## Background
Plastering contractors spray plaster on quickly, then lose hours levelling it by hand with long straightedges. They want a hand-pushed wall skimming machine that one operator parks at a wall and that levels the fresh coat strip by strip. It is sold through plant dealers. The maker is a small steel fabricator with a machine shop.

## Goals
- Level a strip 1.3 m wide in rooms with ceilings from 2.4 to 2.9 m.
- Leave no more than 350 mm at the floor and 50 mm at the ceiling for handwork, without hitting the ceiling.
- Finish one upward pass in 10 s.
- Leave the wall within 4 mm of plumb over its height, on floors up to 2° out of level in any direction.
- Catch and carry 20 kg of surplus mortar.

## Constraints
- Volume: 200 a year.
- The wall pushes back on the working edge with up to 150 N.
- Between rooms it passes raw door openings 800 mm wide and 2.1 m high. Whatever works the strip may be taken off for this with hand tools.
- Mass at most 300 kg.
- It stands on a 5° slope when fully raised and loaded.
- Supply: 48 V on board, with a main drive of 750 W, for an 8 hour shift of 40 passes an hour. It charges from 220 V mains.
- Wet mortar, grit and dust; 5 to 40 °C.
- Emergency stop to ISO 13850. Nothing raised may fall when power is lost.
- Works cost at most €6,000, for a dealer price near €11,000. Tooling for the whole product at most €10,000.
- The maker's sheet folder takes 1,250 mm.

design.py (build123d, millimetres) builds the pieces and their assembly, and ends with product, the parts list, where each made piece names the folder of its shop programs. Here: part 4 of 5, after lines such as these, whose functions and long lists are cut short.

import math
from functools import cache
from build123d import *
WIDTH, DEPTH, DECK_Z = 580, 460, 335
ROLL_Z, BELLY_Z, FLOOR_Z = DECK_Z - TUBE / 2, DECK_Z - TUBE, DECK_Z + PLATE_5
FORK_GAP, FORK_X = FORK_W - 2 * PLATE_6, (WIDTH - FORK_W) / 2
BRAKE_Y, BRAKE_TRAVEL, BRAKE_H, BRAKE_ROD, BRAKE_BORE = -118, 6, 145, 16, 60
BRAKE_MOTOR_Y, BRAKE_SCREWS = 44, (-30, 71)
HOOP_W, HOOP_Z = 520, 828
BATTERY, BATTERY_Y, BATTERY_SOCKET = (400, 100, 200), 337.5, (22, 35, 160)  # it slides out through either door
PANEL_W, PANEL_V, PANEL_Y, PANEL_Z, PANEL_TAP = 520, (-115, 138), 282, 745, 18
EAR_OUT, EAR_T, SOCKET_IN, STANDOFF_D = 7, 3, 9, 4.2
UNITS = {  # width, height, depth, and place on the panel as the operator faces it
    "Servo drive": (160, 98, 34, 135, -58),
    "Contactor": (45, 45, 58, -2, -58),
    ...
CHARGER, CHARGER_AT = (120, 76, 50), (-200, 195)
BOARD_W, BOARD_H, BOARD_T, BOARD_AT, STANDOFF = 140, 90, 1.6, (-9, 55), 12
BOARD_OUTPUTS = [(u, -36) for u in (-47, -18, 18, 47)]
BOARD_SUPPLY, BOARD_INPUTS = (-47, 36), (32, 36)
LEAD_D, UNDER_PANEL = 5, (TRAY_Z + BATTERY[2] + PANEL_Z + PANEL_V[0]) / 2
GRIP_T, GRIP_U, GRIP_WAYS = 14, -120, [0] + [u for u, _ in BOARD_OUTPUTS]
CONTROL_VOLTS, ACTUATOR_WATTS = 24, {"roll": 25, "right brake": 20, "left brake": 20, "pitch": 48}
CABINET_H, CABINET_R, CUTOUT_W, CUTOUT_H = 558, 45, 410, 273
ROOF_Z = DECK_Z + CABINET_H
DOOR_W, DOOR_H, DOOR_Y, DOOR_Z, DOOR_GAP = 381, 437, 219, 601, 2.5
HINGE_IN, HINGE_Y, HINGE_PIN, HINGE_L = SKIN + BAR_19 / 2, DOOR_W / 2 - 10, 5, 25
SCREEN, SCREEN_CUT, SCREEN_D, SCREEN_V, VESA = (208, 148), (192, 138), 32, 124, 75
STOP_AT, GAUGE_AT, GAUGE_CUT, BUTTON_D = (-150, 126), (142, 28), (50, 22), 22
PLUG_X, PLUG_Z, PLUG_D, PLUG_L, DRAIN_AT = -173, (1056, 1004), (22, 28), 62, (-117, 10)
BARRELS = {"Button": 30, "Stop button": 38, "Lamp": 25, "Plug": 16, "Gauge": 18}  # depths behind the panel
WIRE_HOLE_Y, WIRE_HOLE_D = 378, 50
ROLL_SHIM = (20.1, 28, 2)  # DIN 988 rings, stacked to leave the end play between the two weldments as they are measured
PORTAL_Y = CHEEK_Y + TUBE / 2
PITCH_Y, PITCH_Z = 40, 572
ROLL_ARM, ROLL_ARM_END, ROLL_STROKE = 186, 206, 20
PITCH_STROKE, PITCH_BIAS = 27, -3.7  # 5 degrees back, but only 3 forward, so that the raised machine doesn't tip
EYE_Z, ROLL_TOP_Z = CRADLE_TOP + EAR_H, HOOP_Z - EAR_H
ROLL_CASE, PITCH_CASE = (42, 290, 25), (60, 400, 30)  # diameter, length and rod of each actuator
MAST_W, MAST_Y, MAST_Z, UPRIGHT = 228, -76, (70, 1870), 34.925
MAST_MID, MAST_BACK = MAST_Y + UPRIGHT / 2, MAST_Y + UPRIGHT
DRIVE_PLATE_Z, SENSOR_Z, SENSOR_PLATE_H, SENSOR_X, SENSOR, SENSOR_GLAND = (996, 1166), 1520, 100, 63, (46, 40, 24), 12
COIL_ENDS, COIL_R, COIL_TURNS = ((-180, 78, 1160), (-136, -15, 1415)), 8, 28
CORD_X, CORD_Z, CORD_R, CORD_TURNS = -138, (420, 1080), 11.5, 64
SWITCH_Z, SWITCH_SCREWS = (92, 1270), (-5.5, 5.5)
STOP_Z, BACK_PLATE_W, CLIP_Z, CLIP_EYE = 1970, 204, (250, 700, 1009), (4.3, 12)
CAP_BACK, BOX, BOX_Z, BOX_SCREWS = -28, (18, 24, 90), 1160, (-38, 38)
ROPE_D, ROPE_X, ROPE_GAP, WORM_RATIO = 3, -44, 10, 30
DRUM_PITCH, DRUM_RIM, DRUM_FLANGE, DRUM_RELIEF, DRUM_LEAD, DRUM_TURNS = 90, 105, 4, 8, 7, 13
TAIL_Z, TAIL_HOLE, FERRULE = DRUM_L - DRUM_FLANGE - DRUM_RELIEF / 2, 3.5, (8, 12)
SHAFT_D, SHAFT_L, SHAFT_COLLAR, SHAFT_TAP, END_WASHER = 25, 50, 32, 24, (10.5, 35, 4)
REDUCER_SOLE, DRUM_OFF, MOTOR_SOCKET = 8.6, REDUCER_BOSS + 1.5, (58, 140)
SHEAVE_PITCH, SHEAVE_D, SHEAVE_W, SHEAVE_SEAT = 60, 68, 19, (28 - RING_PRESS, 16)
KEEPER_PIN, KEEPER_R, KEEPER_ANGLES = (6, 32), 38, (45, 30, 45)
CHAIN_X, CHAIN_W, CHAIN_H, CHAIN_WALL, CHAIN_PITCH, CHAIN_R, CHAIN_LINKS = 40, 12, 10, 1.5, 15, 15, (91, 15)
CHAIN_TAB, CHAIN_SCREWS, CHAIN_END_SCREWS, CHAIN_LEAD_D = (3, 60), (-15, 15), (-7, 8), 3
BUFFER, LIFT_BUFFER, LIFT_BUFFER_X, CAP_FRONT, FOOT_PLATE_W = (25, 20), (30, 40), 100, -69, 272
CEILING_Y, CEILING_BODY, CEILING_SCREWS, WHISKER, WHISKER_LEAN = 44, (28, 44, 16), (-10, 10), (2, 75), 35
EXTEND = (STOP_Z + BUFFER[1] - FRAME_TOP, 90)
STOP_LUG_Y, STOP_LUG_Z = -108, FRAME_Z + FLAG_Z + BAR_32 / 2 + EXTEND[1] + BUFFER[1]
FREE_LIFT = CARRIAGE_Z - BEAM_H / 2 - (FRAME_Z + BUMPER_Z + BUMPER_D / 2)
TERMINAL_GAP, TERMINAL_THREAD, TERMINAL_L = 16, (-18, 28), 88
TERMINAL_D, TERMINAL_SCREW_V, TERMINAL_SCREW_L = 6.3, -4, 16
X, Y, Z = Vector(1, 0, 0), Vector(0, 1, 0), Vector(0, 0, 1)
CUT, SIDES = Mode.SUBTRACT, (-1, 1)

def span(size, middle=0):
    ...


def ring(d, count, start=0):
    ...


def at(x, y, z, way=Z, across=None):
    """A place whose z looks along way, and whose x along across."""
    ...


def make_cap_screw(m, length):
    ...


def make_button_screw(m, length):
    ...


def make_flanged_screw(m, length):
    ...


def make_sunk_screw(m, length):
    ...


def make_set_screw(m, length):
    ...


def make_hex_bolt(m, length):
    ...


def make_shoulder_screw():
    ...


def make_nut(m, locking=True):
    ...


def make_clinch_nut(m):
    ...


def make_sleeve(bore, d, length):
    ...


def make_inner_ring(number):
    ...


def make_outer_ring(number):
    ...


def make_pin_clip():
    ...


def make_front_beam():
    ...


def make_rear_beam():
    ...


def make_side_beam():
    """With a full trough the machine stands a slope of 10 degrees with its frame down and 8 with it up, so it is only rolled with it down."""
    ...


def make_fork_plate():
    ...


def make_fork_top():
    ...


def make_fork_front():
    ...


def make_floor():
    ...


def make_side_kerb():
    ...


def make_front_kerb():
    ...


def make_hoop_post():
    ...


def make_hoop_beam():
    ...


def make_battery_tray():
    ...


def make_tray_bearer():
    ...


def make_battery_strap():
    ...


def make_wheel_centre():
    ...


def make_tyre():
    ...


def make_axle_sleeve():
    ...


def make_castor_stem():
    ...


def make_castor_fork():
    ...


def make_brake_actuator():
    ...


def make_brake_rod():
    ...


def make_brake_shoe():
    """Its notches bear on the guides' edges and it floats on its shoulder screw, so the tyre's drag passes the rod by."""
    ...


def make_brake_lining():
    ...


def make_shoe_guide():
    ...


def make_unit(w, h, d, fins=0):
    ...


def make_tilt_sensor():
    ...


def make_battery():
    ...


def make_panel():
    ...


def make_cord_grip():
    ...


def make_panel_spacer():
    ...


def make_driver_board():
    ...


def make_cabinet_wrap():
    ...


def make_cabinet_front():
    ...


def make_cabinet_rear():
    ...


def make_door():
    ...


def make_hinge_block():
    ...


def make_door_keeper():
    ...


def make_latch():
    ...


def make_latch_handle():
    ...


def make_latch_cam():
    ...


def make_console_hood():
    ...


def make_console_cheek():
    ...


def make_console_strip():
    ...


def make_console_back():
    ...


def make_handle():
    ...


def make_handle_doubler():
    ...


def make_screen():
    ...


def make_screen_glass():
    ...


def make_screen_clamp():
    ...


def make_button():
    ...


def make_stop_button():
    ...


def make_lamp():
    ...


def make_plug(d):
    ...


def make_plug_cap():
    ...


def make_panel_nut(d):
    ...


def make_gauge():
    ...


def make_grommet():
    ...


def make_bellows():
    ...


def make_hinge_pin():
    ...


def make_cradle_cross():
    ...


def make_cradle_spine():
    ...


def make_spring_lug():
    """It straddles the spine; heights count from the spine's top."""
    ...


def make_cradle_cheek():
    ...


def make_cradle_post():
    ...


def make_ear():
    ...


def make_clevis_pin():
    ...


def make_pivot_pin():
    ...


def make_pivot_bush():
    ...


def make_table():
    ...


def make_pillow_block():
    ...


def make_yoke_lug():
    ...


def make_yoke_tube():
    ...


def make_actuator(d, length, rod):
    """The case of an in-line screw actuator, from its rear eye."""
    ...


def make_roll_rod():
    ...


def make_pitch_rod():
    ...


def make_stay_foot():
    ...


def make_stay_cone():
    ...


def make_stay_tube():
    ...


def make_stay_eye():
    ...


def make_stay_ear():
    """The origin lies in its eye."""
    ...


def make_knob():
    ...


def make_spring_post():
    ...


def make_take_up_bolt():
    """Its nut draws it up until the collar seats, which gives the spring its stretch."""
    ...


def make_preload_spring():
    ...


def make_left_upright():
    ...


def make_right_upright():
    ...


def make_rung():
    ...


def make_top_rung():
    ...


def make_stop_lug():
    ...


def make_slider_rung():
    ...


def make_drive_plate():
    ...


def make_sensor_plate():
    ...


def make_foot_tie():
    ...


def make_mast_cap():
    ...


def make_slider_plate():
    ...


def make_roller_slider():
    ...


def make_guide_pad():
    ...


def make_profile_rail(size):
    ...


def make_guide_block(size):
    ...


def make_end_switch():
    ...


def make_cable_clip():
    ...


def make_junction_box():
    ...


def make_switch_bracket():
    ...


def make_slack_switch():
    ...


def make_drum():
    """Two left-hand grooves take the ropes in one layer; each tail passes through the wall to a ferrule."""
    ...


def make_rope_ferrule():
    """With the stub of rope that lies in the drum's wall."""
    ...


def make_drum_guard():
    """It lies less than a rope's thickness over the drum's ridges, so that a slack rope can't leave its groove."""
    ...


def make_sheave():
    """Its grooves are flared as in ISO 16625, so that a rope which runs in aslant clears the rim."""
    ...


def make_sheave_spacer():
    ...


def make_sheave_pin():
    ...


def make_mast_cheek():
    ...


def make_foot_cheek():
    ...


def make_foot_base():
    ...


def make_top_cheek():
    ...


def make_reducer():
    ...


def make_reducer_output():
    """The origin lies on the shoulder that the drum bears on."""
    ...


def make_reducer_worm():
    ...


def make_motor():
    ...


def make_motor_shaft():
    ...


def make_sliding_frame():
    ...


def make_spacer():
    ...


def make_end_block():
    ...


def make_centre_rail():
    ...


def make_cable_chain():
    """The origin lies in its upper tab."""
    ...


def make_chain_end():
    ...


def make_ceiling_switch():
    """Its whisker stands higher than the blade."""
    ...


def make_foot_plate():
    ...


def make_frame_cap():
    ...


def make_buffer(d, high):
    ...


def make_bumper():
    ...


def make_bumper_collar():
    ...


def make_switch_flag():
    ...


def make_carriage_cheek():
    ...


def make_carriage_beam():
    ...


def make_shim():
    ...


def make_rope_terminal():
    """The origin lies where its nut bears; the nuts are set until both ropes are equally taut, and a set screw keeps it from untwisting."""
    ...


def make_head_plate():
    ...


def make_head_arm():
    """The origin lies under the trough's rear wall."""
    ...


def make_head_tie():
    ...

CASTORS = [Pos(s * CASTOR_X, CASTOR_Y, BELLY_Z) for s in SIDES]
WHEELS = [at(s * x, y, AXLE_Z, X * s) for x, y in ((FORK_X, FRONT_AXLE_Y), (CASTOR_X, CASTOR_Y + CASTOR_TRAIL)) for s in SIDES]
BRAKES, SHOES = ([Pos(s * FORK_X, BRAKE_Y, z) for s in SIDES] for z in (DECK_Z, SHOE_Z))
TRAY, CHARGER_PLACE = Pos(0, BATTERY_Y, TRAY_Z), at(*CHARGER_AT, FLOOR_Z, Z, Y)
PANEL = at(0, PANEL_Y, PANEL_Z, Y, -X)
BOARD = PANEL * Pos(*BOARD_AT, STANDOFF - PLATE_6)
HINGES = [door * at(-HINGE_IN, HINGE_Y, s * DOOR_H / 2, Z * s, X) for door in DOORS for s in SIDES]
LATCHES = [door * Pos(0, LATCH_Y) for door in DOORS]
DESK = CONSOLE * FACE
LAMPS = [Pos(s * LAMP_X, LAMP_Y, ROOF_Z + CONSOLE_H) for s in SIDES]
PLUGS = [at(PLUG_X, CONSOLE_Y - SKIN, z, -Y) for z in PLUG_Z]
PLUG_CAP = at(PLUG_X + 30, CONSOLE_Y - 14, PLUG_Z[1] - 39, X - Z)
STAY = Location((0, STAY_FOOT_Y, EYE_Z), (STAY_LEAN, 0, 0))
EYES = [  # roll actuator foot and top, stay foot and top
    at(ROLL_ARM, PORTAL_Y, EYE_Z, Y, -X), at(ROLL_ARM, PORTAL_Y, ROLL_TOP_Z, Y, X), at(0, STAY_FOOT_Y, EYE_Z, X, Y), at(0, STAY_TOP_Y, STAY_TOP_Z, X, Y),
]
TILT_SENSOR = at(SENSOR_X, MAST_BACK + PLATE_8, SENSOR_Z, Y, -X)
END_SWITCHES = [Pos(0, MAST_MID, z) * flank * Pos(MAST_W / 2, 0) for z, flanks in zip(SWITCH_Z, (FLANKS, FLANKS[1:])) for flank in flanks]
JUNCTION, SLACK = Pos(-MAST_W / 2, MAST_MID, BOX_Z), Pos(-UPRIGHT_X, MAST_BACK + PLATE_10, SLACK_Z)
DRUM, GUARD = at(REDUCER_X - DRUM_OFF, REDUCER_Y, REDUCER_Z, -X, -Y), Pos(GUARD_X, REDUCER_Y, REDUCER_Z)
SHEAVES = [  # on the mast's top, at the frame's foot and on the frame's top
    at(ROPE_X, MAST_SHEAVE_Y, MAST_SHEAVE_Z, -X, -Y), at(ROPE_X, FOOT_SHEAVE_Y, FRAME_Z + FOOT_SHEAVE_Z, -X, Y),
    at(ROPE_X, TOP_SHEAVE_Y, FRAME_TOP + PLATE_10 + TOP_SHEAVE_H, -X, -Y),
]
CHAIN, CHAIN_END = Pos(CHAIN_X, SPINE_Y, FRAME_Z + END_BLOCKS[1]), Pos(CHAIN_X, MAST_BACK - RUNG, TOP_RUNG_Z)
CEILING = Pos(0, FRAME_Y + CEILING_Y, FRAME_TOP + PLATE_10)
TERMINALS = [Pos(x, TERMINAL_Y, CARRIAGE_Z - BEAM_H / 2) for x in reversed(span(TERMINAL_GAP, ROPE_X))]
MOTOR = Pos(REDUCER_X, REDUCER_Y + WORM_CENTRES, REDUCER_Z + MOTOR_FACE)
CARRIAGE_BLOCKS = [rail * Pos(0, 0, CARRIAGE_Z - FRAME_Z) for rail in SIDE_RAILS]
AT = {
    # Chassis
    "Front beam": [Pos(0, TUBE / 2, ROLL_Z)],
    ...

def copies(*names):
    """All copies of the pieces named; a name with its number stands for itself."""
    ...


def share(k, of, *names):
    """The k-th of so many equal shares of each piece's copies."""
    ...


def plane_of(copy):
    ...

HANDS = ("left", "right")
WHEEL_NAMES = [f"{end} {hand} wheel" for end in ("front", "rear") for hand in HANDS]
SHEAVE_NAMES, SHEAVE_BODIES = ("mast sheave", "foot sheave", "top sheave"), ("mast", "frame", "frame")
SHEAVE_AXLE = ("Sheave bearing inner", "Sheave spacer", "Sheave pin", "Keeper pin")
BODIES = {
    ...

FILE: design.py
    "mast": copies(
        "Yoke lug", "Yoke tube", "Yoke screw", "Left upright", "Right upright", "Rung", "Top rung", "Slider rung", "Drive plate", "Sensor plate", "Mast cap",
        "Foot tie", "Foot tie screw", "Stop stud", "Stop nut", "Stop lug", "Buffer-3", "Buffer-4", "Switch bracket", "Bracket screw", "Knob", "Slack switch",
        "Slack switch screw", "Slider plate", "Slider plate screw", "Roller slider", "Slider screw", "Guide pad", "Pad screw", "Mast block", "Mast block screw",
        "Tilt sensor", "Sensor screw", "End switch", "Switch screw", "Cable clip", "Clip screw", "Junction box", "Box screw", "Reducer", "Reducer screw",
        "Motor", "Motor screw", "Drum guard", "Guard screw", "Mast cheek", "Chain end", "Chain end screw", "Stay ear", "Clevis pin-4", "Pin clip-4", "Pin clip-5",
        "Pivot bush-3", "Pivot bush-4", "Spring post", *share(0, 3, *SHEAVE_AXLE)),
    "output": copies("Reducer output", "Drum", "Drum washer", "Drum screw", "Rope ferrule"),
    "rotor": copies("Reducer worm", "Motor shaft"),
    "frame": copies(
        "Sliding frame", "Side rail", "Side rail screw", "Rear rail", "Rear rail screw", "Spacer", "End block", "Spacer screw", "Centre rail",
        "Centre rail screw", "Cable chain", "Chain screw", "Bumper", "Bumper collar", "Bumper screw", "Bumper nut", "Switch flag", "Flag screw", "Foot plate", "Foot plate screw",
        "Frame cap", "Frame cap screw", "Buffer-1", "Buffer-2", "Lift buffer", "Ceiling switch", "Ceiling switch screw", "Foot cheek", "Foot base",
        "Foot base screw", "Top cheek", "Pin clip-6", "Pin clip-7", *share(1, 3, *SHEAVE_AXLE), *share(2, 3, *SHEAVE_AXLE)),
    **{name: share(k, 3, "Sheave", "Sheave bearing outer") for k, name in enumerate(SHEAVE_NAMES)},
    "head": copies(
        "Carriage block", "Carriage cheek", "Cheek screw", "Carriage beam", "Shim", "Beam screw", "Rope terminal", "Terminal nut", "Terminal screw", "Head plate",
        "Head screw", "Head arm", "Arm root screw", "Head tie", "Head tie screw", "Left trough", "Right trough", "Trough screw", "Trough end", "Trough end screw", "Bottom rail",
        "Stiffening bar", "Stiffener screw", "End post", "Middle post", "Arm tip screw", "Post foot screw", "Top bar", "Post top screw", "Blade holder",
        "Holder screw", "Blade", "Blade screw", "Top edging", "Bottom edging", "End edging", "Middle edging"),
    **{name: share(k, 4, "Wheel centre", "Tyre", "Wheel bearing outer") for k, name in enumerate(WHEEL_NAMES)},
    **{f"{hand} castor": share(k, 2, "Castor fork") + share(k + 2, 4, "Wheel bearing inner", "Axle sleeve", "Axle bolt", "Axle nut") for k, hand in enumerate(HANDS)},
    **{f"{hand} shoe": share(k, 2, "Brake rod", "Brake shoe", "Brake lining", "Shoe screw") for k, hand in enumerate(HANDS)},
    **{f"{hand} door": share(k, 2, "Door", "Latch", "Latch screw") for k, hand in enumerate(HANDS)},
    **{f"{hand} cam": share(k, 2, "Latch handle", "Latch cam", "Cam screw") for k, hand in enumerate(HANDS)},
}


def joint(name, kind, on, moves, place, axis, limits=None, **more):
    return {"name": name, "type": kind, "on": on, "moves": moves, "at": place.position, "axis": axis, **({"range": limits} if limits else {}), **more}


DOOR_SWING = round(2 * math.degrees(math.atan2(DOOR_W / 2 + DOOR_GAP - HINGE_Y, HINGE_IN)))
# The carriage runs on the frame's rails, and its travel is counted from the lower mast, as the ropes pay it out.
# It is the lighter, so it rises alone through the free lift; then it meets the lift buffers, and the frame rises with it.
CARRIAGE = (EXTEND[0] - FREE_LIFT, EXTEND[1])
JOINTS = [
    joint("mast roll", "hinge", "chassis", "cradle", Pos(0, DEPTH / 2, ROLL_Z), Y, [-3, 3]),
    joint("mast pitch", "hinge", "cradle", "mast", Pos(0, PITCH_Y, PITCH_Z), X, [-5, 3]),
    joint("extend", "slide", "mast", "frame", AT["Mast block"][1], Z, EXTEND),
    joint("carriage", "slide", "mast", "head", CARRIAGE_BLOCKS[0], Z, CARRIAGE),
    joint("reducer output", "hinge", "mast", "output", AT["Reducer"][0], X),
    joint("lift rotor", "hinge", "mast", "rotor", MOTOR, Z),
    *[joint(name, "hinge", on, name, place, X) for name, on, place in zip(SHEAVE_NAMES, SHEAVE_BODIES, SHEAVES)],
    joint("roll actuator swing", "hinge", "chassis", "roll case", EYES[1], Y, [-2, 2]),
    joint("roll stroke", "slide", "roll case", "roll rod", EYES[0], -Z, span(ROLL_STROKE)),
    joint("stay swing", "hinge", "cradle", "stay", EYES[2], X, [-5, 5]),
    joint("pitch stroke", "slide", "stay", "pitch rod", EYES[3], Plane(STAY).z_dir, span(PITCH_STROKE, PITCH_BIAS)),
    *[joint(f"{hand} brake", "slide", "chassis", f"{hand} shoe", place, -Z, [0, BRAKE_TRAVEL]) for hand, place in zip(HANDS, BRAKES)],
    *[joint(f"{hand} castor", "hinge", "chassis", f"{hand} castor", place, Z) for hand, place in zip(HANDS, CASTORS)],
    *[joint(name, "hinge", on, name, place, X) for name, on, place in zip(WHEEL_NAMES, ("chassis", "chassis", "left castor", "right castor"), WHEELS)],
    *[joint(f"{hand} door", "hinge", "chassis", f"{hand} door", place, Z * s, [0, DOOR_SWING], after={f"{hand} latch": 90})
          for hand, s, place in zip(HANDS, SIDES, HINGES[::2])],
    *[joint(f"{hand} latch", "hinge", f"{hand} door", f"{hand} cam", place, X, [0, 90], holds_by=share(k, 2, "Latch", "Latch handle"))
          for k, (hand, place) in enumerate(zip(HANDS, LATCHES))],
]


def joined(how, base, *names):
    return [[copy, other, how] for other in copies(base) for copy in copies(*names)]


def paired(how, name, base):
    """Shares the copies of one piece evenly among those of another."""
    return [[copy, other, how] for k, other in enumerate(copies(base)) for copy in share(k, len(AT[base]), name)]


MAST_BARS = ("Rung", "Top rung", "Slider rung", "Drive plate", "Sensor plate", "Mast cap")
# Frames are MIG welded; cabinet, console and trough TIG welded and ground. Each weldment is coated before anything is fitted to it.
# The kerbs are welded along their inner edges only. Screws without a lock nut go in with medium thread locker.
JOINS = [
    *joined("weld", "Side beam", "Front beam", "Rear beam", "Floor"),
    *joined("weld", "Front beam", "Fork plate", "Front kerb", "Floor"),
    *joined("weld", "Rear beam", "Floor"),
    *paired("weld", "Fork plate", "Fork top"), *paired("weld", "Fork plate", "Fork front"), *paired("weld", "Side kerb", "Side beam"),
    *joined("weld", "Floor", "Hoop post", "Tray bearer"), *paired("weld", "Panel spacer", "Hoop post"),
    *joined("weld", "Hoop beam", "Hoop post", "Ear-3", "Ear-4"),
    *joined("weld", "Cradle cross", "Cradle spine", "Cradle post", "Cradle cheek-1", "Ear-1", "Ear-2"),
    *joined("weld", "Cradle spine", "Spring lug", "Cradle cheek-2", "Ear-5", "Ear-6"),
    *joined("weld", "Stay tube", "Stay foot", "Stay cone"), *joined("weld", "Stay cone", "Stay eye"), *joined("weld", "Yoke tube", "Yoke lug"),
    *joined("weld", "Sensor plate", "Stay ear", "Rung-3", "Rung-4"), *joined("weld", "Mast cap", "Mast cheek", "Top rung"),
    *joined("weld", "Foot base", "Foot cheek"), *joined("weld", "Frame cap", "Top cheek"),
    *joined("weld", "Left upright", *MAST_BARS, "Stop lug-1"), *joined("weld", "Right upright", *MAST_BARS, "Stop lug-2"),
    *joined("weld", "Cabinet wrap", "Cabinet front", "Cabinet rear", "Hinge block", "Door keeper", "Console cheek"),
    *joined("weld", "Console hood", "Console cheek", "Cabinet rear"), *paired("weld", "Console strip", "Console cheek"),
    *joined("weld", "Left trough", "Right trough"),
    *[[bush, seat, "press"] for bush, seat in zip(copies("Pivot bush"), copies("Cradle cheek", "Yoke lug"))],
    *paired("press", "Wheel bearing outer", "Wheel centre"), *paired("press", "Hinge pin", "Hinge block"),
    *paired("press", "Sheave bearing outer", "Sheave"), *joined("press", "Panel", "Standoff"),
    *[join for k, cheek in enumerate(("Mast cheek", "Foot cheek", "Top cheek")) for join in joined("press", cheek, *share(k, 3, "Keeper pin"))],
    *joined("press", "Battery tray", "Strap nut"), *joined("press", "Cabinet wrap", "Bellows nut"),
    *joined("snap", "Console hood", "Gauge"), *joined("snap", "Cabinet wrap", "Grommet"),
    *paired("glue", "Brake lining", "Brake shoe"), *paired("glue", "End edging", "End post"),
    *joined("glue", "Top bar", "Top edging"), *joined("glue", "Bottom rail", "Bottom edging"), *joined("glue", "Middle post-2", "Middle edging"),
]

# Order of assembly


def first(*names):
    return {"put": copies(*names)}


def put(way, travel, *names):
    return {"put": copies(*names), "from": way, "travel": travel}


def led(path, *names):
    return {"put": copies(*names), "path": path}


def fit(travel, *names, sign=1):
    """Screws, nuts and the like, each along its own axis."""
    ways = {}
    for copy in copies(*names):
        ways.setdefault((copy.rpartition("-")[0], *(round(sign * v, 5) for v in plane_of(copy).z_dir)), []).append(copy)
    return [put(way[1:], travel, *some) for way, some in ways.items()]


def group(name, way, travel, *steps):
    return [{"group": name, "steps": steps}, put(way, travel, "@" + name)]


def pinned(number):
    return [*fit(50, f"Clevis pin-{number}", sign=-1), put(Plane(EYES[number - 1]).y_dir, 20, f"Pin clip-{number}")]


def wheel_steps(k):
    rings = [put(plane_of(pair[0]).z_dir, 30, *pair) for pair in zip(share(k, 4, "Wheel bearing outer"), share(k, 4, "Wheel bearing inner"))]
    wheel = group(WHEEL_NAMES[k], -Z, 200, first(*share(k, 4, "Wheel centre", "Tyre")), *rings, *fit(40, *share(k, 4, "Axle sleeve")))
    return wheel + fit(100, *share(k, 4, "Axle bolt")) + fit(25, *share(k, 4, "Axle nut"))


def sheave_steps(k, way):
    rings = [put(-X, 25, *pair) for pair in zip(share(k, 3, "Sheave bearing outer"), share(k, 3, "Sheave bearing inner"))]
    sheave = group(SHEAVE_NAMES[k], way, 80, first(*share(k, 3, "Sheave")), *rings, *fit(15, *share(k, 3, "Sheave spacer")))
    clip = put(Plane(SHEAVES[k]).y_dir, 20, f"Pin clip-{len(EYES) + k + 1}")
    return [*sheave, *fit(45, *share(k, 3, "Sheave pin"), sign=-1), clip, *fit(40, *share(k, 3, "Keeper pin"), sign=-1)]


def each(count, steps):
    return [step for k in range(count) for step in steps(k)]


UP_STAY = Plane(STAY).z_dir
ORDER = [
    first("Front beam"), put(-X, 60, "Side beam-1"), put(X, 60, "Side beam-2"), put(Y, 60, "Rear beam"),
    put(-Y, 40, "Fork plate"), put(Z, 40, "Fork top"), put(-Y, 40, "Fork front"),
    put(Z, 120, "Floor"), put(Z, 120, "Side kerb", "Front kerb", "Tray bearer"),
    put(Z, 120, "Hoop post"), put(Y, 30, "Panel spacer"), put(Z, 40, "Hoop beam"), put(-Z, 40, "Ear-3", "Ear-4"),
    *group("cradle", Z, 130,
           first("Cradle cross"), put(Y, 40, "Cradle spine"), put(Z, 50, "Spring lug"), put(-Z, 40, "Cradle cheek"),
           put(Z, 40, "Ear-1", "Ear-2", "Ear-5", "Ear-6"), put(Z, 60, "Cradle post"), *fit(30, "Pivot bush-1", "Pivot bush-2", sign=-1)),
    put(-Z, 40, "Roll shim"), *fit(80, "Pivot pin-1", "Pivot pin-2", sign=-1), *fit(20, "Roll pin screw"),
    led([X * -30, Y * -200], "Roll actuator", "Roll rod"), *pinned(1), *pinned(2),
    *each(2, lambda k: [put(Z, 120, *share(k, 2, "Brake actuator", "Brake rod"))]), *fit(170, "Brake screw"),
    put(-Z, 200, "Brake shoe"), *fit(200, "Shoe screw"), put(-Z, 200, "Brake lining"), put(-Z, 200, "Shoe guide"), *fit(20, "Guide screw"),
    *each(2, lambda k: [put(-Z, 60, *share(k, 2, "Castor stem", "Castor fork"))]), *each(4, wheel_steps),
    put(Z, 40, "Table"), *fit(45, "Table screw"),
    *group("yoke", Z, 80,
           first("Yoke tube"), put(-X, 30, "Yoke lug-1"), put(X, 30, "Yoke lug-2"), *fit(30, "Pivot bush-3", "Pivot bush-4", sign=-1),
           *fit(30, "Pillow block"), *fit(80, "Pivot pin-3", "Pivot pin-4", sign=-1), *fit(20, "Pitch pin screw")),
    *fit(80, "Pillow screw"),
    put(UP_STAY, 500, "Pitch actuator", "Pitch rod"), *pinned(3), put(UP_STAY, 50, "Stay nut"),
    led([Y * -70, Z * 500], "Take-up bolt"), *fit(55, "Take-up nut"),
    led([Z * 30, Y * -20, X * -160], "Charger"), *fit(60, "Charger screw"),
    *group("tray", Z, 120, first("Battery tray"), *fit(20, "Strap nut")), *fit(20, "Tray screw"),
    put(Z, 60, "Battery"), put(Z, 220, "Battery strap"), *fit(20, "Strap screw"),
    *group("panel", (Y + Z / 10).normalized(), 240,
           first("Panel"), put(-Y, 20, "Standoff", "Cord grip"), *fit(25, "Grip screw"), put(Y, 20, "Driver board"), *fit(15, "Board screw"),
           put(Y, 30, *UNITS), *fit(80, "Unit screw")),
    *fit(80, "Panel screw"),
    *group("cabinet", Z, 900,
           first("Cabinet wrap"), *fit(20, "Bellows nut"), put(-X, 40, *share(1, 2, "Hinge block", "Door keeper")), put(X, 40,
                 *share(0, 2, "Hinge block", "Door keeper")),
           put(-Y, 30, "Cabinet front"), put(Y, 30, "Cabinet rear"),
           *group("console", Z, 30, first("Console hood"), put(-X, 30, "Console cheek-1"), put(X, 30, "Console cheek-2"), put(-Y, 30, "Console strip")),
           *each(2, lambda k: group(f"{HANDS[k]} door", X * SIDES[k], 60,
                                    first(f"Door-{k + 1}"), put(X * SIDES[k], 40, *share(k, 2, "Latch", "Latch handle")), *fit(15, *share(k, 2, "Latch screw")))
                 + [put(X * SIDES[k], 30, *share(k, 2, "Hinge washer")), led([X * -SIDES[k] * 60, Z * -300], f"Latch cam-{k + 1}")]),
           *fit(15, "Cam screw"), *fit(21, "Hinge pin", sign=-1), put(Z, 20, "Grommet"), *fit(20, "Handle"),
           *each(2, lambda k: [led([Plane(DESK).z_dir * -8, X * SIDES[k] * 30, Y * -200], f"Handle doubler-{k + 1}")]), led([Plane(DESK).z_dir * -20, Y * -200],
                 "Handle screw"),
           *fit(50, "Button", "Stop button", "Lamp", "Gauge"), *fit(40, *copies("Panel nut")[:-1]),
           put(Plane(DESK).z_dir, 60, "Screen", "Screen glass"), *fit(32, "Screen clamp", sign=-1), *fit(15, "Screen screw"),
           *group("console back", -Y, 40, first("Console back"), *fit(30, "Plug", "Motor plug", copies("Panel nut")[-1], "Motor plug nut")), *fit(20, "Back screw")),
    *fit(20, "Side screw", "Front screw"),
    *group("stay", UP_STAY, 260, first("Stay tube"), put(-UP_STAY, 30, "Stay foot"), put(UP_STAY, 30, "Stay cone"), put(UP_STAY, 50, "Stay eye")),
    put(UP_STAY, 800, "Bellows"), *fit(15, "Bellows screw"),
    *group("lower mast", -Y, 400,
           first("Left upright"), put(X, 30, "Rung", "Top rung", "Slider rung"), put(X, 30, "Right upright"), put(Y, 30, "Drive plate", "Sensor plate"),
           put(Y, 30, "Stay ear"), put(Z, 30, "Mast cap"), put(Z, 30, "Mast cheek"), put(-X, 30, "Stop lug-1"), put(X, 30, "Stop lug-2"),
           put(Y, 30, "Foot tie"), *fit(55, "Foot tie screw"), put(Z, 20, "Stop nut"), *fit(30, "Stop stud", "Spring post", "Buffer-3", "Buffer-4"),
           *each(3, lambda k: group(f"slider {k + 1}", -Y, 30, first(f"Slider plate-{k + 1}"), *fit(25, *share(k, 3, "Roller slider", "Slider screw")))),
           *fit(40, "Slider plate screw"),
           *each(4, lambda k: group(f"guide {k + 1}", -Y, 30, first(f"Mast block-{k + 1}"), *fit(25, *share(k, 4, "Guide pad", "Mast block screw")))),
           *fit(55, "Pad screw"),  # from the back; they are tightened once the frame's rails have set the blocks in line
           put(-X, 20, "End switch-1", "Junction box", *share(0, 2, "Cable clip")), put(X, 20, "End switch-2", "End switch-3", *share(1, 2, "Cable clip")),
           *fit(35, "Switch screw", "Clip screw", "Box screw", "Tilt sensor", "Sensor screw"),
           *group("winch", Y, 60,
                  first("Reducer", "Reducer output", "Reducer worm"), put(Z, 50, "Motor", "Motor shaft"), *fit(200, "Motor screw"),
                  *fit(90, "Drum", "Drum washer", "Drum screw"), *[led([plane_of(copy).z_dir * -12, X * -30], copy) for copy in copies("Rope ferrule")]),
           *fit(150, "Reducer screw"), put(Y, 110, "Drum guard"), *fit(110, "Guard screw")),
    *fit(60, "Yoke screw"), *pinned(4), put(-X, 80, "Plug cap"),
    put(Z, 45, "Preload spring"),  # hooked in slack, and then stretched by its take-up nut
    *group("sliding frame", Z, 900,
           first("Sliding frame"), put(-Y, 30, "Bumper", "Bumper collar"), *fit(55, "Bumper screw", "Bumper nut"),
           put(-X, 20, "Side rail-1"), put(X, 20, "Side rail-2"), put(Y, 40, "Rear rail", "Spacer", "End block"), put(-Z, 20, "Foot plate"),
           *fit(40, "Side rail screw", "Rear rail screw", "Spacer screw", "Foot plate screw"), put(Y, 40, "Centre rail"), *fit(40, "Centre rail screw"),
           *group("foot bracket", Y, 60, first("Foot base"), put(X, 20, "Foot cheek-1"), put(-X, 20, "Foot cheek-2"), *sheave_steps(1, Z)),
           *fit(45, "Foot base screw"),
           *group("carriage", Z, 140,
                  first("Carriage beam"), *fit(100, "Rope terminal"), *fit(25, "Terminal nut", "Terminal screw"),
                  *each(2, lambda k: [put(X * SIDES[k], 20, copy) for copy in share(k, 2, "Shim", "Carriage cheek")]),
                  *fit(40, "Beam screw"), put(Y, 60, "Carriage block"), *fit(30, "Cheek screw")),
           *group("frame cap", Z, 60,
                  first("Frame cap"), put(Z, 20, "Top cheek"), *fit(20, "Buffer-1", "Buffer-2", "Lift buffer"), *sheave_steps(2, Z),
                  *fit(35, "Ceiling switch", "Ceiling switch screw")),
           *fit(60, "Frame cap screw")),
    put(-X, 30, "Switch flag-1"), put(X, 30, "Switch flag-2"), *fit(45, "Flag screw"), *sheave_steps(0, Z),
    {"put": copies("Cable chain", "Chain end"), "in_place": "threaded"}, *fit(20, "Chain screw", "Chain end screw"),
    *group("slack switch", Y, 40, first("Switch bracket"), put(Y, 20, "Slack switch"), *fit(45, "Slack switch screw")), *fit(30, "Bracket screw", "Knob"),
    *group("head arms", -Y, 40, first("Head plate"), put(-Y, 20, "Head arm"), *fit(40, "Arm root screw"), put(-Y, 40, "Head tie"), *fit(35, "Head tie screw")),
    *fit(40, "Head screw"),
    *group("trough", Z, 160, first("Left trough"), put(X, 20, "Right trough"), put(Z, 150, "Trough end"), *fit(20, "Trough end screw")),
    *fit(160, "Trough screw"),
    *group("blade frame", -Y, 60,
           first("Bottom rail"), put(Z, 20, "End post", "Middle post"), *fit(35, "Post foot screw"), put(Z, 20, "Top bar"), *fit(40, "Post top screw"),
           put(Z, 20, "Blade holder"), *fit(40, "Holder screw"), put(-Z, 20, "Stiffening bar"), *fit(35, "Stiffener screw", "Blade", "Blade screw")),
    *fit(55, "Arm tip screw"), put(-Y, 20, "Top edging", "Bottom edging", "End edging", "Middle edging"),
]

# Cables


def via(body, place, way, *offset):
    """A point of a cable and its heading, both in the coordinates of place."""
    plane = Plane(place)
    return [body, plane.from_local_coords(Vector(*offset)), plane.from_local_coords(way) - plane.origin]


def cable(d, *route):
    """Straight runs between corners, which are bent at four diameters. A body's name holds for the corners after it."""
    body, corners = "chassis", []
    for item in route:
        if isinstance(item, str):
            body = item
        else:
            corners.append((body, Vector(item)))
    ways = [(b - a).normalized() for (_, a), (_, b) in zip(corners, corners[1:])]
    through = [[*corners[0], ways[0]]]
    for (body, corner), before, after in zip(corners[1:], ways, ways[1:]):
        back = max(4 * d * math.tan(math.radians(before.get_angle(after)) / 2), 2 * d)
        through += [[body, corner - before * back, before], [body, corner + after * back, after]]
    return {"d": d, "finish": "black rubber", "through": through + [[*corners[-1], ways[-1]]]}


def coiled(lower, upper, body, ends, r, count, sag=0):
    """Two tails and the moulded coil between them, which stretches as the mast tilts; its turns open toward the top by sag."""
    place, length, steps = at(*ends[0], Vector(ends[1]) - ends[0]), math.dist(*ends), 3 * count
    rise = Vector(0, math.tau * r, length / count).normalized()
    turns = [via(body, place * Rot(0, 0, 120 * k), rise, r, 0, length * k / steps * (1 - sag + sag * k / steps)) for k in range(steps + 1)]
    return {**lower, "through": lower["through"] + turns + upper["through"]}


def rope(k):
    """From its terminal on the carriage over the frame's top, under its foot and over the mast's top to the drum."""
    wraps = [via(body, sheave * Rot(0, 0, 90 + s * angle), Y * s, SHEAVE_PITCH / 2, 0, span(ROPE_GAP)[k])
             for body, sheave, s in zip(SHEAVE_BODIES[::-1], SHEAVES[::-1], (1, -1, 1)) for angle in range(-90, 91, 45)]
    first, quarters = DRUM_FLANGE + DRUM_RELIEF + DRUM_LEAD * (0.75 + k / 2), 4 * DRUM_TURNS - 3 - 2 * k
    turns = [via("mast", DRUM * Rot(0, 0, -90 * q), -Y, DRUM_PITCH / 2, 0, first + DRUM_LEAD * q / 4) for q in range(quarters + 2)]
    tail = via("output", DRUM * Rot(0, 0, -90 * (quarters + 2)), -Y, DRUM_PITCH / 2, 0, TAIL_Z)
    return {"d": ROPE_D, "finish": "steel", "through": [via("head", TERMINALS[k], Z, 0, 0, TERMINAL_L), *wraps, *turns, tail]}


def spot(place, *offset):
    return (place * Pos(*offset)).position


def socket(name, row, along):
    """A place in a unit's upper (1) or lower (-1) row of sockets."""
    _, h, d, u, v = UNITS[name]
    return spot(PANEL, u + along, v + row * (h / 2 - SOCKET_IN), d)


def header(place):
    return spot(BOARD, *place, BOARD_T)


def lifted(point, off, z=None):
    """The point in front of another, off from the panel."""
    return Vector(point.X, PANEL_Y + off, z or point.Z)


def jumper(d, start, end, off):
    return cable(d, start, lifted(start, off), lifted(end, off), end)


def riser(d, start, lane, device, depth):
    """From the panel through its own lane of the grommet to the back of a device in the console."""
    u, v = LANES[lane]
    y, behind = WIRE_HOLE_Y + v, spot(device, 0, 0, -depth - 5 * d)
    return cable(d, start, (start.X, y, start.Z), (u, y, start.Z), (u, y, ROOF_Z + 5 * d), behind, spot(device, 0, 0, -depth))


def actuator_lead(name, *route):
    """From the board, forward through the cord grip under the panel."""
    start = header(BOARD_OUTPUTS[list(ACTUATOR_WATTS).index(name)])
    grip = start + X * (BOARD_AT[0] - GRIP_U)
    return cable(LEAD_D, start, lifted(start, 72), lifted(grip, 72, UNDER_PANEL), lifted(grip, -42, UNDER_PANEL), *route)


def brake_loop(s):
    """In front of the stay, on the floor round the hoop's post, out at the corner of the cut-out, and up to the back of the brake's motor."""
    side, out, inside, floor, top = s * BRAKE_LEAD_X, s * (CUTOUT_W / 2 - 15), UNDER_PANEL - 20, FLOOR_Z + LEAD_D / 2, DECK_Z + BRAKE_H - 18
    bight = [(-FORK_X - 47, -14, top - 42)] if s < 0 else []
    return [(-GRIP_U + 18 * s, 140, inside), (side, 140, inside), (side, 140, floor), (side, 28, floor), (out, 28, floor), (out, -22, floor + 35),
            *bight, (s * FORK_X, -16, top), (s * FORK_X, BRAKE_Y + BRAKE_MOTOR_Y + 20, top)]


def switch_lead(port, *route, d=4):
    """Along the back of the mast into a socket of the junction box."""
    end = spot(JUNCTION, -BOX[0] / 2, BOX[1] / 2, 13 * port)
    return cable(d, "mast", *route, (end.X, LEAD_Y, end.Z), end)


def home_lead(k):
    """From a home switch up through the clips on its upright."""
    x, y = SIDES[k] * (MAST_W / 2 + CLIP_EYE[0]), MAST_MID + CLIP_EYE[1]
    return [(x, MAST_MID, SWITCH_Z[0] + 15), (x, MAST_MID, SWITCH_Z[0] + 40), (x, y, CLIP_Z[0] - 50), (x, y, CLIP_Z[2] + 40), (x, LEAD_Y, CLIP_Z[2] + 80)]


LANES = [(0, 0), *ring(32, 13)]
LEAD_Y, BRAKE_LEAD_X, CORD_IN_X = MAST_BACK + 13, HOOP_W / 2 + 6, -168
BATTERY_PLUG = spot(TRAY, BATTERY[0] / 2 + BATTERY_SOCKET[0], *BATTERY_SOCKET[1:])
MAIN_IN, CHARGE_IN, CHARGE_OUT = socket("Breaker", -1, -8), socket("Terminals", -1, -22), spot(CHARGER_PLACE, 35, SOCKET_IN - CHARGER[1] / 2, CHARGER[2])
STOP, MOTOR_PLUG = DESK * Pos(*STOP_AT), spot(MOTOR, -MOTOR_SOCKET[0], 0, MOTOR_SOCKET[1])
SENSOR_IN, LIMITS_IN = spot(TILT_SENSOR, 0, -SENSOR[1] / 2 - SENSOR_GLAND, SENSOR[2] / 2), socket("Servo drive", -1, 30)
COIL, COIL_L = at(*COIL_ENDS[0], Vector(COIL_ENDS[1]) - COIL_ENDS[0]), math.dist(*COIL_ENDS)
COIL_OUT, BOX_OUT, TOP_OUT = spot(COIL, 0, 0, COIL_L + 30), spot(JUNCTION, -BOX[0] / 2, 0, -BOX[2] / 2), spot(END_SWITCHES[2], 9, 12, 0)
SLACK_OUT, CEILING_OUT = spot(SLACK, 0, LEAD_Y - SLACK.position.Y, -10), spot(CEILING, CEILING_BODY[0] / 2, 8, 8)
CHAIN_IN, CHAIN_OUT = spot(CHAIN, 0, CHAIN_H - 2, -CHAIN_TAB[1] / 2), spot(CHAIN_END, 0, 0, -24)
CABLES = {
    **{f"rope {k + 1}": rope(k) for k in range(2)},
    "battery": cable(9, BATTERY_PLUG, BATTERY_PLUG + X * 37, lifted(BATTERY_PLUG + X * 37, 165), lifted(MAIN_IN, 165), MAIN_IN),
    "charge": cable(6, CHARGE_OUT, (CHARGE_OUT.X, CHARGE_OUT.Y, UNDER_PANEL), lifted(CHARGE_OUT, 165, UNDER_PANEL), lifted(CHARGE_IN, 165, UNDER_PANEL),
          lifted(CHARGE_IN, 165), CHARGE_IN),
    "main": jumper(9, socket("Breaker", 1, -9), socket("Contactor", -1, -10), 135),
    "drive supply": jumper(9, socket("Contactor", 1, 10), socket("Servo drive", 1, -55), 120),
    "resistor": jumper(5, socket("Servo drive", -1, -60), socket("Braking resistor", 1, 0), 150),
    "fuse feed": jumper(9, socket("Breaker", 1, 9), socket("Terminals", 1, -20), 135),
    "converter": jumper(6, socket("Terminals", -1, 0), socket("Converter", -1, -20), 92),
    "24 V": jumper(6, socket("Converter", 1, 10), socket("Terminals", -1, 15), 70),
    "controller supply": jumper(4, socket("Terminals", -1, -15), socket("Controller", -1, -50), 80),
    "drive bus": jumper(5, socket("Controller", -1, 50), socket("Servo drive", -1, 60), 85),
    "commands": jumper(6, socket("Controller", 1, -30), header(BOARD_INPUTS), 88),
    "motor riser": riser(12, socket("Servo drive", 1, 20), 0, PLUGS[1], BARRELS["Plug"]),
    "sensor riser": riser(6, socket("Controller", 1, 50), 7, PLUGS[0], BARRELS["Plug"]),
    "stop feed": jumper(5, socket("Terminals", 1, 0), socket("Safety relay", 1, 5), 100),
    "stop loop": riser(4, socket("Safety relay", 1, 0), 4, STOP, BARRELS["Stop button"]),
    "reset": riser(3, socket("Safety relay", 1, -5), 2, AT["Button"][3], BARRELS["Button"]),
    "coil": jumper(4, socket("Safety relay", -1, -5), socket("Contactor", -1, 15), 105),
    "board supply": jumper(5, socket("Safety relay", -1, 0), header(BOARD_SUPPLY), 112),
    "stop state": jumper(4, socket("Safety relay", -1, 5), socket("Controller", -1, -35), 98),
    "screen": riser(5, socket("Controller", 1, 30), 5, DESK * Pos(0, SCREEN_V - 50), SCREEN_D),
    "gauge": riser(3, socket("Terminals", 1, 15), 3, DESK * Pos(*GAUGE_AT), BARRELS["Gauge"]),
    **{f"button {k + 1}": riser(3, socket("Controller", -1, 10 * k - 20), lane, AT["Button"][k], BARRELS["Button"]) for k, lane in ((0, 6), (1, 8), (2, 9), (4, 10))},
    **{f"lamp {k + 1}": riser(3, socket("Controller", 1, 10 * k), 11 + k, place, BARRELS["Lamp"]) for k, place in enumerate(LAMPS)},
    "roll": actuator_lead("roll", (ROLL_ARM, PORTAL_Y + 80, ROLL_TOP_Z - 60), "roll case", (ROLL_ARM, PORTAL_Y + ROLL_CASE[0] / 2, ROLL_TOP_Z - 60)),
    "pitch": actuator_lead("pitch", "stay", spot(STAY, 75, 0, 70), spot(STAY, PITCH_CASE[0] / 2, 0, 70)),
    **{f"{hand} brake": actuator_lead(f"{hand} brake", *brake_loop(s)) for hand, s in zip(HANDS, SIDES)},
    "motor": cable(12, spot(PLUGS[1], 0, 0, PLUG_L), spot(PLUGS[1], 0, 0, PLUG_L + 40), "mast", (-70, 100, 1030), (-70, 100, 1200), (-70, MOTOR_PLUG.Y, MOTOR_PLUG.Z), MOTOR_PLUG),
    "sensor": coiled(
        cable(6, spot(PLUGS[0], 0, 0, PLUG_L), spot(PLUGS[0], 0, 0, PLUG_L + 20), "mast", spot(COIL, 0, 0, -26), spot(COIL, 0, 0, -10)),
        cable(6, "mast", spot(COIL, 0, 0, COIL_L + 10), COIL_OUT, (ROPE_X, 20, COIL_OUT.Z), (SENSOR_IN.X, SENSOR_IN.Y, COIL_OUT.Z), SENSOR_IN),
        "mast", COIL_ENDS, COIL_R, COIL_TURNS),
    "limits": coiled(
        cable(LEAD_D, LIMITS_IN, lifted(LIMITS_IN, 84), *[lifted(spot(PANEL, GRIP_U, 0), off, UNDER_PANEL) for off in (84, -130)],
              (CORD_IN_X, 115, UNDER_PANEL), (CORD_IN_X, 115, CORD_Z[0] - 40),
              "mast", (CORD_X, MAST_MID, CORD_Z[0] - 40), (CORD_X, MAST_MID, CORD_Z[0] - 10)),
        cable(LEAD_D, "mast", (CORD_X, MAST_MID, CORD_Z[1] + 10), BOX_OUT - Z * 12, BOX_OUT),
        "mast", [(CORD_X, MAST_MID, z) for z in CORD_Z], CORD_R, CORD_TURNS, 0.45),
    "left home": switch_lead(-2, *home_lead(0)),
    "right home": switch_lead(1, *home_lead(1), (MAST_W / 2 + CLIP_EYE[0], LEAD_Y, BOX_Z + 13)),
    "top switch": switch_lead(2, TOP_OUT, (TOP_OUT.X, LEAD_Y, TOP_OUT.Z)),
    "slack switch": switch_lead(0, SLACK_OUT, SLACK_OUT - Z * 30, (CORD_X, LEAD_Y, STOP_LUG_Z)),
    "ceiling switch": cable(CHAIN_LEAD_D, "frame", CEILING_OUT, (CHAIN_X, CEILING_OUT.Y, CEILING_OUT.Z), CHAIN_IN + Z * 70, CHAIN_IN),
    "chain lead": switch_lead(-1, CHAIN_OUT, (CHAIN_X, LEAD_Y, CHAIN_OUT.Z), (-MAST_W / 2 - 12, LEAD_Y, CHAIN_OUT.Z), d=CHAIN_LEAD_D),
    "cap cord": cable(1.5, spot(PLUGS[1], 0, 0, 6.5) - Z * 12, PLUG_CAP.position),
    "drive logic": jumper(4, socket("Terminals", 1, 24), socket("Servo drive", -1, -40), 62),
}

if __name__ == "__main__":
    assembly = Compound(children=[
        *[place * make_front_beam() for place in AT["Front beam"]],  # Front beam
        *[place * make_rear_beam() for place in AT["Rear beam"]],  # Rear beam
        *[place * make_side_beam() for place in AT["Side beam"]],  # Side beam
        *[place * make_fork_plate() for place in AT["Fork plate"]],  # Fork plate
        *[place * make_fork_top() for place in AT["Fork top"]],  # Fork top
        *[place * make_fork_front() for place in AT["Fork front"]],  # Fork front
        *[place * make_floor() for place in AT["Floor"]],  # Floor
        *[place * make_side_kerb() for place in AT["Side kerb"]],  # Side kerb
        *[place * make_front_kerb() for place in AT["Front kerb"]],  # Front kerb
        *[place * make_hoop_post() for place in AT["Hoop post"]],  # Hoop post
        *[place * make_hoop_beam() for place in AT["Hoop beam"]],  # Hoop beam
        *[place * make_tray_bearer() for place in AT["Tray bearer"]],  # Tray bearer
        *[place * make_battery_tray() for place in AT["Battery tray"]],  # Battery tray
        *[place * make_button_screw(6, 12) for place in AT["Tray screw"]],  # Tray screw
        *[place * make_castor_stem() for place in AT["Castor stem"]],  # Castor stem
        *[place * make_castor_fork() for place in AT["Castor fork"]],  # Castor fork
        *[place * make_wheel_centre() for place in AT["Wheel centre"]],  # Wheel centre
        *[place * make_tyre() for place in AT["Tyre"]],  # Tyre
        *[place * make_outer_ring(6204) for place in AT["Wheel bearing outer"]],  # Wheel bearing outer
        *[place * make_inner_ring(6204) for place in AT["Wheel bearing inner"]],  # Wheel bearing inner
        *[place * make_axle_sleeve() for place in AT["Axle sleeve"]],  # Axle sleeve
        *[place * make_hex_bolt(12, 90) for place in AT["Axle bolt"]],  # Axle bolt
        *[place * make_nut(12) for place in AT["Axle nut"]],  # Axle nut
        *[place * make_brake_actuator() for place in AT["Brake actuator"]],  # Brake actuator
        *[place * make_brake_rod() for place in AT["Brake rod"]],  # Brake rod
        *[place * make_cap_screw(6, 12) for place in AT["Brake screw"]],  # Brake screw
        *[place * make_brake_shoe() for place in AT["Brake shoe"]],  # Brake shoe
        *[place * make_brake_lining() for place in AT["Brake lining"]],  # Brake lining

        *[place * make_shoulder_screw() for place in AT["Shoe screw"]],  # Shoe screw
        *[place * make_shoe_guide() for place in AT["Shoe guide"]],  # Shoe guide
        *[place * make_button_screw(4, 12) for place in AT["Guide screw"]],  # Guide screw
        *[place * make_battery() for place in AT["Battery"]],  # Battery
        *[place * make_battery_strap() for place in AT["Battery strap"]],  # Battery strap
        *[place * make_cap_screw(6, 10) for place in AT["Strap screw"]],  # Strap screw
        *[place * make_clinch_nut(6) for place in AT["Strap nut"]],  # Strap nut
        *[place * make_unit(*CHARGER, 10) for place in AT["Charger"]],  # Charger
        *[place * make_button_screw(4, 8) for place in AT["Charger screw"]],  # Charger screw
        *[place * make_panel() for place in AT["Panel"]],  # Panel
        *[place * make_panel_spacer() for place in AT["Panel spacer"]],  # Panel spacer
        *[place * make_cap_screw(6, 16) for place in AT["Panel screw"]],  # Panel screw
        *[place * make_unit(*UNITS["Servo drive"][:3], 12) for place in AT["Servo drive"]],  # Servo drive
        *[place * make_unit(*UNITS["Contactor"][:3]) for place in AT["Contactor"]],  # Contactor
        *[place * make_unit(*UNITS["Converter"][:3], 9) for place in AT["Converter"]],  # Converter
        *[place * make_unit(*UNITS["Breaker"][:3]) for place in AT["Breaker"]],  # Breaker
        *[place * make_unit(*UNITS["Controller"][:3]) for place in AT["Controller"]],  # Controller
        *[place * make_unit(*UNITS["Terminals"][:3]) for place in AT["Terminals"]],  # Terminals
        *[place * make_unit(*UNITS["Safety relay"][:3]) for place in AT["Safety relay"]],  # Safety relay
        *[place * make_unit(*UNITS["Braking resistor"][:3]) for place in AT["Braking resistor"]],  # Braking resistor
        *[place * make_button_screw(4, 10) for place in AT["Unit screw"]],  # Unit screw
        *[place * make_cord_grip() for place in AT["Cord grip"]],  # Cord grip
        *[place * make_cap_screw(4, 20) for place in AT["Grip screw"]],  # Grip screw
        *[place * make_driver_board() for place in AT["Driver board"]],  # Driver board
        *[place * make_sleeve(3, STANDOFF_D, STANDOFF) for place in AT["Standoff"]],  # Standoff
        *[place * make_button_screw(3, 6) for place in AT["Board screw"]],  # Board screw
        *[place * make_cabinet_wrap() for place in AT["Cabinet wrap"]],  # Cabinet wrap
        *[place * make_cabinet_front() for place in AT["Cabinet front"]],  # Cabinet front
        *[place * make_cabinet_rear() for place in AT["Cabinet rear"]],  # Cabinet rear
        *[place * make_button_screw(4, 10) for place in AT["Side screw"]],  # Side screw
        *[place * make_button_screw(4, 10) for place in AT["Front screw"]],  # Front screw
        *[place * make_door() for place in AT["Door"]],  # Door
        *[place * make_hinge_block() for place in AT["Hinge block"]],  # Hinge block
        *[place * make_sleeve(5.3, 10, 1) for place in AT["Hinge washer"]],  # Hinge washer
        *[place * make_hinge_pin() for place in AT["Hinge pin"]],  # Hinge pin
        *[place * make_door_keeper() for place in AT["Door keeper"]],  # Door keeper
        *[place * make_latch() for place in AT["Latch"]],  # Latch
        *[place * make_latch_handle() for place in AT["Latch handle"]],  # Latch handle
        *[place * make_latch_cam() for place in AT["Latch cam"]],  # Latch cam
        *[place * make_button_screw(4, 8) for place in AT["Cam screw"]],  # Cam screw
        *[place * make_button_screw(4, 6) for place in AT["Latch screw"]],  # Latch screw
        *[place * make_console_hood() for place in AT["Console hood"]],  # Console hood
        *[place * make_console_cheek() for place in AT["Console cheek"]],  # Console cheek
        *[place * make_console_strip() for place in AT["Console strip"]],  # Console strip
        *[place * make_console_back() for place in AT["Console back"]],  # Console back
        *[place * make_button_screw(4, 10) for place in AT["Back screw"]],  # Back screw
        *[place * make_handle() for place in AT["Handle"]],  # Handle
        *[place * make_handle_doubler() for place in AT["Handle doubler"]],  # Handle doubler
        *[place * make_cap_screw(6, 16) for place in AT["Handle screw"]],  # Handle screw
        *[place * make_screen() for place in AT["Screen"]],  # Screen
        *[place * make_screen_glass() for place in AT["Screen glass"]],  # Screen glass
        *[place * make_screen_clamp() for place in AT["Screen clamp"]],  # Screen clamp
        *[place * make_button_screw(4, 8) for place in AT["Screen screw"]],  # Screen screw
        *[place * make_button() for place in AT["Button"]],  # Button
        *[place * make_stop_button() for place in AT["Stop button"]],  # Stop button
        *[place * make_lamp() for place in AT["Lamp"]],  # Lamp
        *[place * make_plug(PLUG_D[0]) for place in AT["Plug"]],  # Plug
        *[place * make_plug(PLUG_D[1]) for place in AT["Motor plug"]],  # Motor plug
        *[place * make_panel_nut(PLUG_D[1]) for place in AT["Motor plug nut"]],  # Motor plug nut
        *[place * make_plug_cap() for place in AT["Plug cap"]],  # Plug cap
        *[place * make_panel_nut(BUTTON_D) for place in AT["Panel nut"]],  # Panel nut
        *[place * make_gauge() for place in AT["Gauge"]],  # Gauge
        *[place * make_grommet() for place in AT["Grommet"]],  # Grommet
        *[place * make_bellows() for place in AT["Bellows"]],  # Bellows
        *[place * make_button_screw(4, 8) for place in AT["Bellows screw"]],  # Bellows screw
        *[place * make_clinch_nut(4) for place in AT["Bellows nut"]],  # Bellows nut
        *[place * make_cradle_cross() for place in AT["Cradle cross"]],  # Cradle cross
        *[place * make_cradle_spine() for place in AT["Cradle spine"]],  # Cradle spine
        *[place * make_spring_lug() for place in AT["Spring lug"]],  # Spring lug
        *[place * make_cradle_cheek() for place in AT["Cradle cheek"]],  # Cradle cheek
        *[place * make_cradle_post() for place in AT["Cradle post"]],  # Cradle post
        *[place * make_ear() for place in AT["Ear"]],  # Ear
        *[place * make_stay_ear() for place in AT["Stay ear"]],  # Stay ear
        *[place * make_clevis_pin() for place in AT["Clevis pin"]],  # Clevis pin
        *[place * make_pin_clip() for place in AT["Pin clip"]],  # Pin clip
        *[place * make_pivot_pin() for place in AT["Pivot pin"]],  # Pivot pin
        *[place * make_pivot_bush() for place in AT["Pivot bush"]],  # Pivot bush
        *[place * make_sleeve(*ROLL_SHIM) for place in AT["Roll shim"]],  # Roll shim
        *[place * make_button_screw(4, 10) for place in AT["Roll pin screw"]],  # Roll pin screw
        *[place * make_button_screw(4, 12) for place in AT["Pitch pin screw"]],  # Pitch pin screw
        *[place * make_table() for place in AT["Table"]],  # Table
        *[place * make_sunk_screw(8, 35) for place in AT["Table screw"]],  # Table screw
        *[place * make_pillow_block() for place in AT["Pillow block"]],  # Pillow block
        *[place * make_cap_screw(8, 70) for place in AT["Pillow screw"]],  # Pillow screw
        *[place * make_actuator(*ROLL_CASE) for place in AT["Roll actuator"]],  # Roll actuator
        *[place * make_roll_rod() for place in AT["Roll rod"]],  # Roll rod
        *[place * make_actuator(*PITCH_CASE) for place in AT["Pitch actuator"]],  # Pitch actuator
        *[place * make_pitch_rod() for place in AT["Pitch rod"]],  # Pitch rod
        *[place * make_nut(16, False) for place in AT["Stay nut"]],  # Stay nut
        *[place * make_stay_foot() for place in AT["Stay foot"]],  # Stay foot
        *[place * make_stay_tube() for place in AT["Stay tube"]],  # Stay tube
        *[place * make_stay_cone() for place in AT["Stay cone"]],  # Stay cone
        *[place * make_stay_eye() for place in AT["Stay eye"]],  # Stay eye
        *[place * make_spring_post() for place in AT["Spring post"]],  # Spring post
        *[place * make_preload_spring() for place in AT["Preload spring"]],  # Preload spring
        *[place * make_take_up_bolt() for place in AT["Take-up bolt"]],  # Take-up bolt
        *[place * make_nut(8) for place in AT["Take-up nut"]],  # Take-up nut
        *[place * make_yoke_lug() for place in AT["Yoke lug"]],  # Yoke lug
        *[place * make_yoke_tube() for place in AT["Yoke tube"]],  # Yoke tube
        *[place * make_cap_screw(10, 50) for place in AT["Yoke screw"]],  # Yoke screw
        *[place * make_left_upright() for place in AT["Left upright"]],  # Left upright
        *[place * make_right_upright() for place in AT["Right upright"]],  # Right upright
        *[place * make_rung() for place in AT["Rung"]],  # Rung
        *[place * make_top_rung() for place in AT["Top rung"]],  # Top rung
        *[place * make_slider_rung() for place in AT["Slider rung"]],  # Slider rung
        *[place * make_drive_plate() for place in AT["Drive plate"]],  # Drive plate
        *[place * make_sensor_plate() for place in AT["Sensor plate"]],  # Sensor plate
        *[place * make_mast_cap() for place in AT["Mast cap"]],  # Mast cap
        *[place * make_foot_tie() for place in AT["Foot tie"]],  # Foot tie
        *[place * make_cap_screw(6, 45) for place in AT["Foot tie screw"]],  # Foot tie screw
        *[place * make_hex_bolt(10, 100) for place in AT["Stop stud"]],  # Stop stud
        *[place * make_nut(10, False) for place in AT["Stop nut"]],  # Stop nut
        *[place * make_stop_lug() for place in AT["Stop lug"]],  # Stop lug
        *[place * make_switch_bracket() for place in AT["Switch bracket"]],  # Switch bracket
        *[place * make_button_screw(8, 20) for place in AT["Bracket screw"]],  # Bracket screw
        *[place * make_knob() for place in AT["Knob"]],  # Knob
        *[place * make_slack_switch() for place in AT["Slack switch"]],  # Slack switch
        *[place * make_cap_screw(4, 35) for place in AT["Slack switch screw"]],  # Slack switch screw
        *[place * make_slider_plate() for place in AT["Slider plate"]],  # Slider plate
        *[place * make_flanged_screw(6, 20) for place in AT["Slider plate screw"]],  # Slider plate screw
        *[place * make_roller_slider() for place in AT["Roller slider"]],  # Roller slider
        *[place * make_cap_screw(5, 16) for place in AT["Slider screw"]],  # Slider screw
        *[place * make_guide_pad() for place in AT["Guide pad"]],  # Guide pad
        *[place * make_cap_screw(6, 45) for place in AT["Pad screw"]],  # Pad screw
        *[place * make_guide_block(15) for place in AT["Mast block"]],  # Mast block
        *[place * make_cap_screw(4, 12) for place in AT["Mast block screw"]],  # Mast block screw
        *[place * make_tilt_sensor() for place in AT["Tilt sensor"]],  # Tilt sensor
        *[place * make_button_screw(4, 10) for place in AT["Sensor screw"]],  # Sensor screw
        *[place * make_end_switch() for place in AT["End switch"]],  # End switch
        *[place * make_cap_screw(3, 25) for place in AT["Switch screw"]],  # Switch screw
        *[place * make_cable_clip() for place in AT["Cable clip"]],  # Cable clip
        *[place * make_button_screw(5, 8) for place in AT["Clip screw"]],  # Clip screw
        *[place * make_junction_box() for place in AT["Junction box"]],  # Junction box
        *[place * make_cap_screw(4, 25) for place in AT["Box screw"]],  # Box screw
        *[place * make_reducer() for place in AT["Reducer"]],  # Reducer
        *[place * make_reducer_output() for place in AT["Reducer output"]],  # Reducer output
        *[place * make_reducer_worm() for place in AT["Reducer worm"]],  # Reducer worm
        *[place * make_cap_screw(8, 16) for place in AT["Reducer screw"]],  # Reducer screw
        *[place * make_motor() for place in AT["Motor"]],  # Motor
        *[place * make_motor_shaft() for place in AT["Motor shaft"]],  # Motor shaft
        *[place * make_cap_screw(6, 20) for place in AT["Motor screw"]],  # Motor screw
        *[place * make_drum() for place in AT["Drum"]],  # Drum
        *[place * make_sleeve(*END_WASHER) for place in AT["Drum washer"]],  # Drum washer
        *[place * make_cap_screw(10, 25) for place in AT["Drum screw"]],  # Drum screw
        *[place * make_rope_ferrule() for place in AT["Rope ferrule"]],  # Rope ferrule
        *[place * make_drum_guard() for place in AT["Drum guard"]],  # Drum guard
        *[place * make_button_screw(6, 10) for place in AT["Guard screw"]],  # Guard screw
        *[place * make_mast_cheek() for place in AT["Mast cheek"]],  # Mast cheek
        *[place * make_foot_cheek() for place in AT["Foot cheek"]],  # Foot cheek
        *[place * make_top_cheek() for place in AT["Top cheek"]],  # Top cheek
        *[place * make_foot_base() for place in AT["Foot base"]],  # Foot base
        *[place * make_cap_screw(8, 35) for place in AT["Foot base screw"]],  # Foot base screw
        *[place * make_sheave() for place in AT["Sheave"]],  # Sheave
        *[place * make_outer_ring(6001) for place in AT["Sheave bearing outer"]],  # Sheave bearing outer
        *[place * make_inner_ring(6001) for place in AT["Sheave bearing inner"]],  # Sheave bearing inner
        *[place * make_sheave_spacer() for place in AT["Sheave spacer"]],  # Sheave spacer
        *[place * make_sheave_pin() for place in AT["Sheave pin"]],  # Sheave pin
        *[place * make_sleeve(KEEPER_PIN[0] - 2.4, *KEEPER_PIN) for place in AT["Keeper pin"]],  # Keeper pin
        *[place * make_sliding_frame() for place in AT["Sliding frame"]],  # Sliding frame
        *[place * make_profile_rail(20) for place in AT["Side rail"]],  # Side rail
        *[place * make_cap_screw(5, 20) for place in AT["Side rail screw"]],  # Side rail screw
        *[place * make_profile_rail(15) for place in AT["Rear rail"]],  # Rear rail
        *[place * make_cap_screw(4, 16) for place in AT["Rear rail screw"]],  # Rear rail screw
        *[place * make_spacer() for place in AT["Spacer"]],  # Spacer
        *[place * make_end_block() for place in AT["End block"]],  # End block
        *[place * make_cap_screw(5, 30) for place in AT["Spacer screw"]],  # Spacer screw
        *[place * make_centre_rail() for place in AT["Centre rail"]],  # Centre rail
        *[place * make_button_screw(5, 20) for place in AT["Centre rail screw"]],  # Centre rail screw
        *[place * make_cable_chain() for place in AT["Cable chain"]],  # Cable chain
        *[place * make_chain_end() for place in AT["Chain end"]],  # Chain end
        *[place * make_button_screw(5, 12) for place in AT["Chain screw"]],  # Chain screw
        *[place * make_sunk_screw(3, 12) for place in AT["Chain end screw"]],  # Chain end screw
        *[place * make_bumper() for place in AT["Bumper"]],  # Bumper
        *[place * make_bumper_collar() for place in AT["Bumper collar"]],  # Bumper collar
        *[place * make_cap_screw(8, 45) for place in AT["Bumper screw"]],  # Bumper screw
        *[place * make_nut(8) for place in AT["Bumper nut"]],  # Bumper nut
        *[place * make_switch_flag() for place in AT["Switch flag"]],  # Switch flag
        *[place * make_cap_screw(6, 35) for place in AT["Flag screw"]],  # Flag screw
        *[place * make_foot_plate() for place in AT["Foot plate"]],  # Foot plate
        *[place * make_button_screw(5, 12) for place in AT["Foot plate screw"]],  # Foot plate screw
        *[place * make_frame_cap() for place in AT["Frame cap"]],  # Frame cap
        *[place * make_cap_screw(5, 20) for place in AT["Frame cap screw"]],  # Frame cap screw
        *[place * make_buffer(*BUFFER) for place in AT["Buffer"]],  # Buffer
        *[place * make_buffer(*LIFT_BUFFER) for place in AT["Lift buffer"]],  # Lift buffer
        *[place * make_ceiling_switch() for place in AT["Ceiling switch"]],  # Ceiling switch
        *[place * make_cap_screw(4, 25) for place in AT["Ceiling switch screw"]],  # Ceiling switch screw
        *[place * make_guide_block(20) for place in AT["Carriage block"]],  # Carriage block
        *[place * make_carriage_cheek() for place in AT["Carriage cheek"]],  # Carriage cheek
        *[place * make_cap_screw(5, 18) for place in AT["Cheek screw"]],  # Cheek screw
        *[place * make_carriage_beam() for place in AT["Carriage beam"]],  # Carriage beam
        *[place * make_shim() for place in AT["Shim"]],  # Shim
        *[place * make_cap_screw(8, 30) for place in AT["Beam screw"]],  # Beam screw
        *[place * make_rope_terminal() for place in AT["Rope terminal"]],  # Rope terminal
        *[place * make_nut(6) for place in AT["Terminal nut"]],  # Terminal nut
        *[place * make_set_screw(5, TERMINAL_SCREW_L) for place in AT["Terminal screw"]],  # Terminal screw
        *[place * make_head_plate() for place in AT["Head plate"]],  # Head plate
        *[place * make_cap_screw(8, 30) for place in AT["Head screw"]],  # Head screw
        *[place * make_head_arm() for place in AT["Head arm"]],  # Head arm
        *[place * make_sunk_screw(6, 30) for place in AT["Arm root screw"]],  # Arm root screw
        *[place * make_head_tie() for place in AT["Head tie"]],  # Head tie
        *[place * make_cap_screw(6, 25) for place in AT["Head tie screw"]],  # Head tie screw
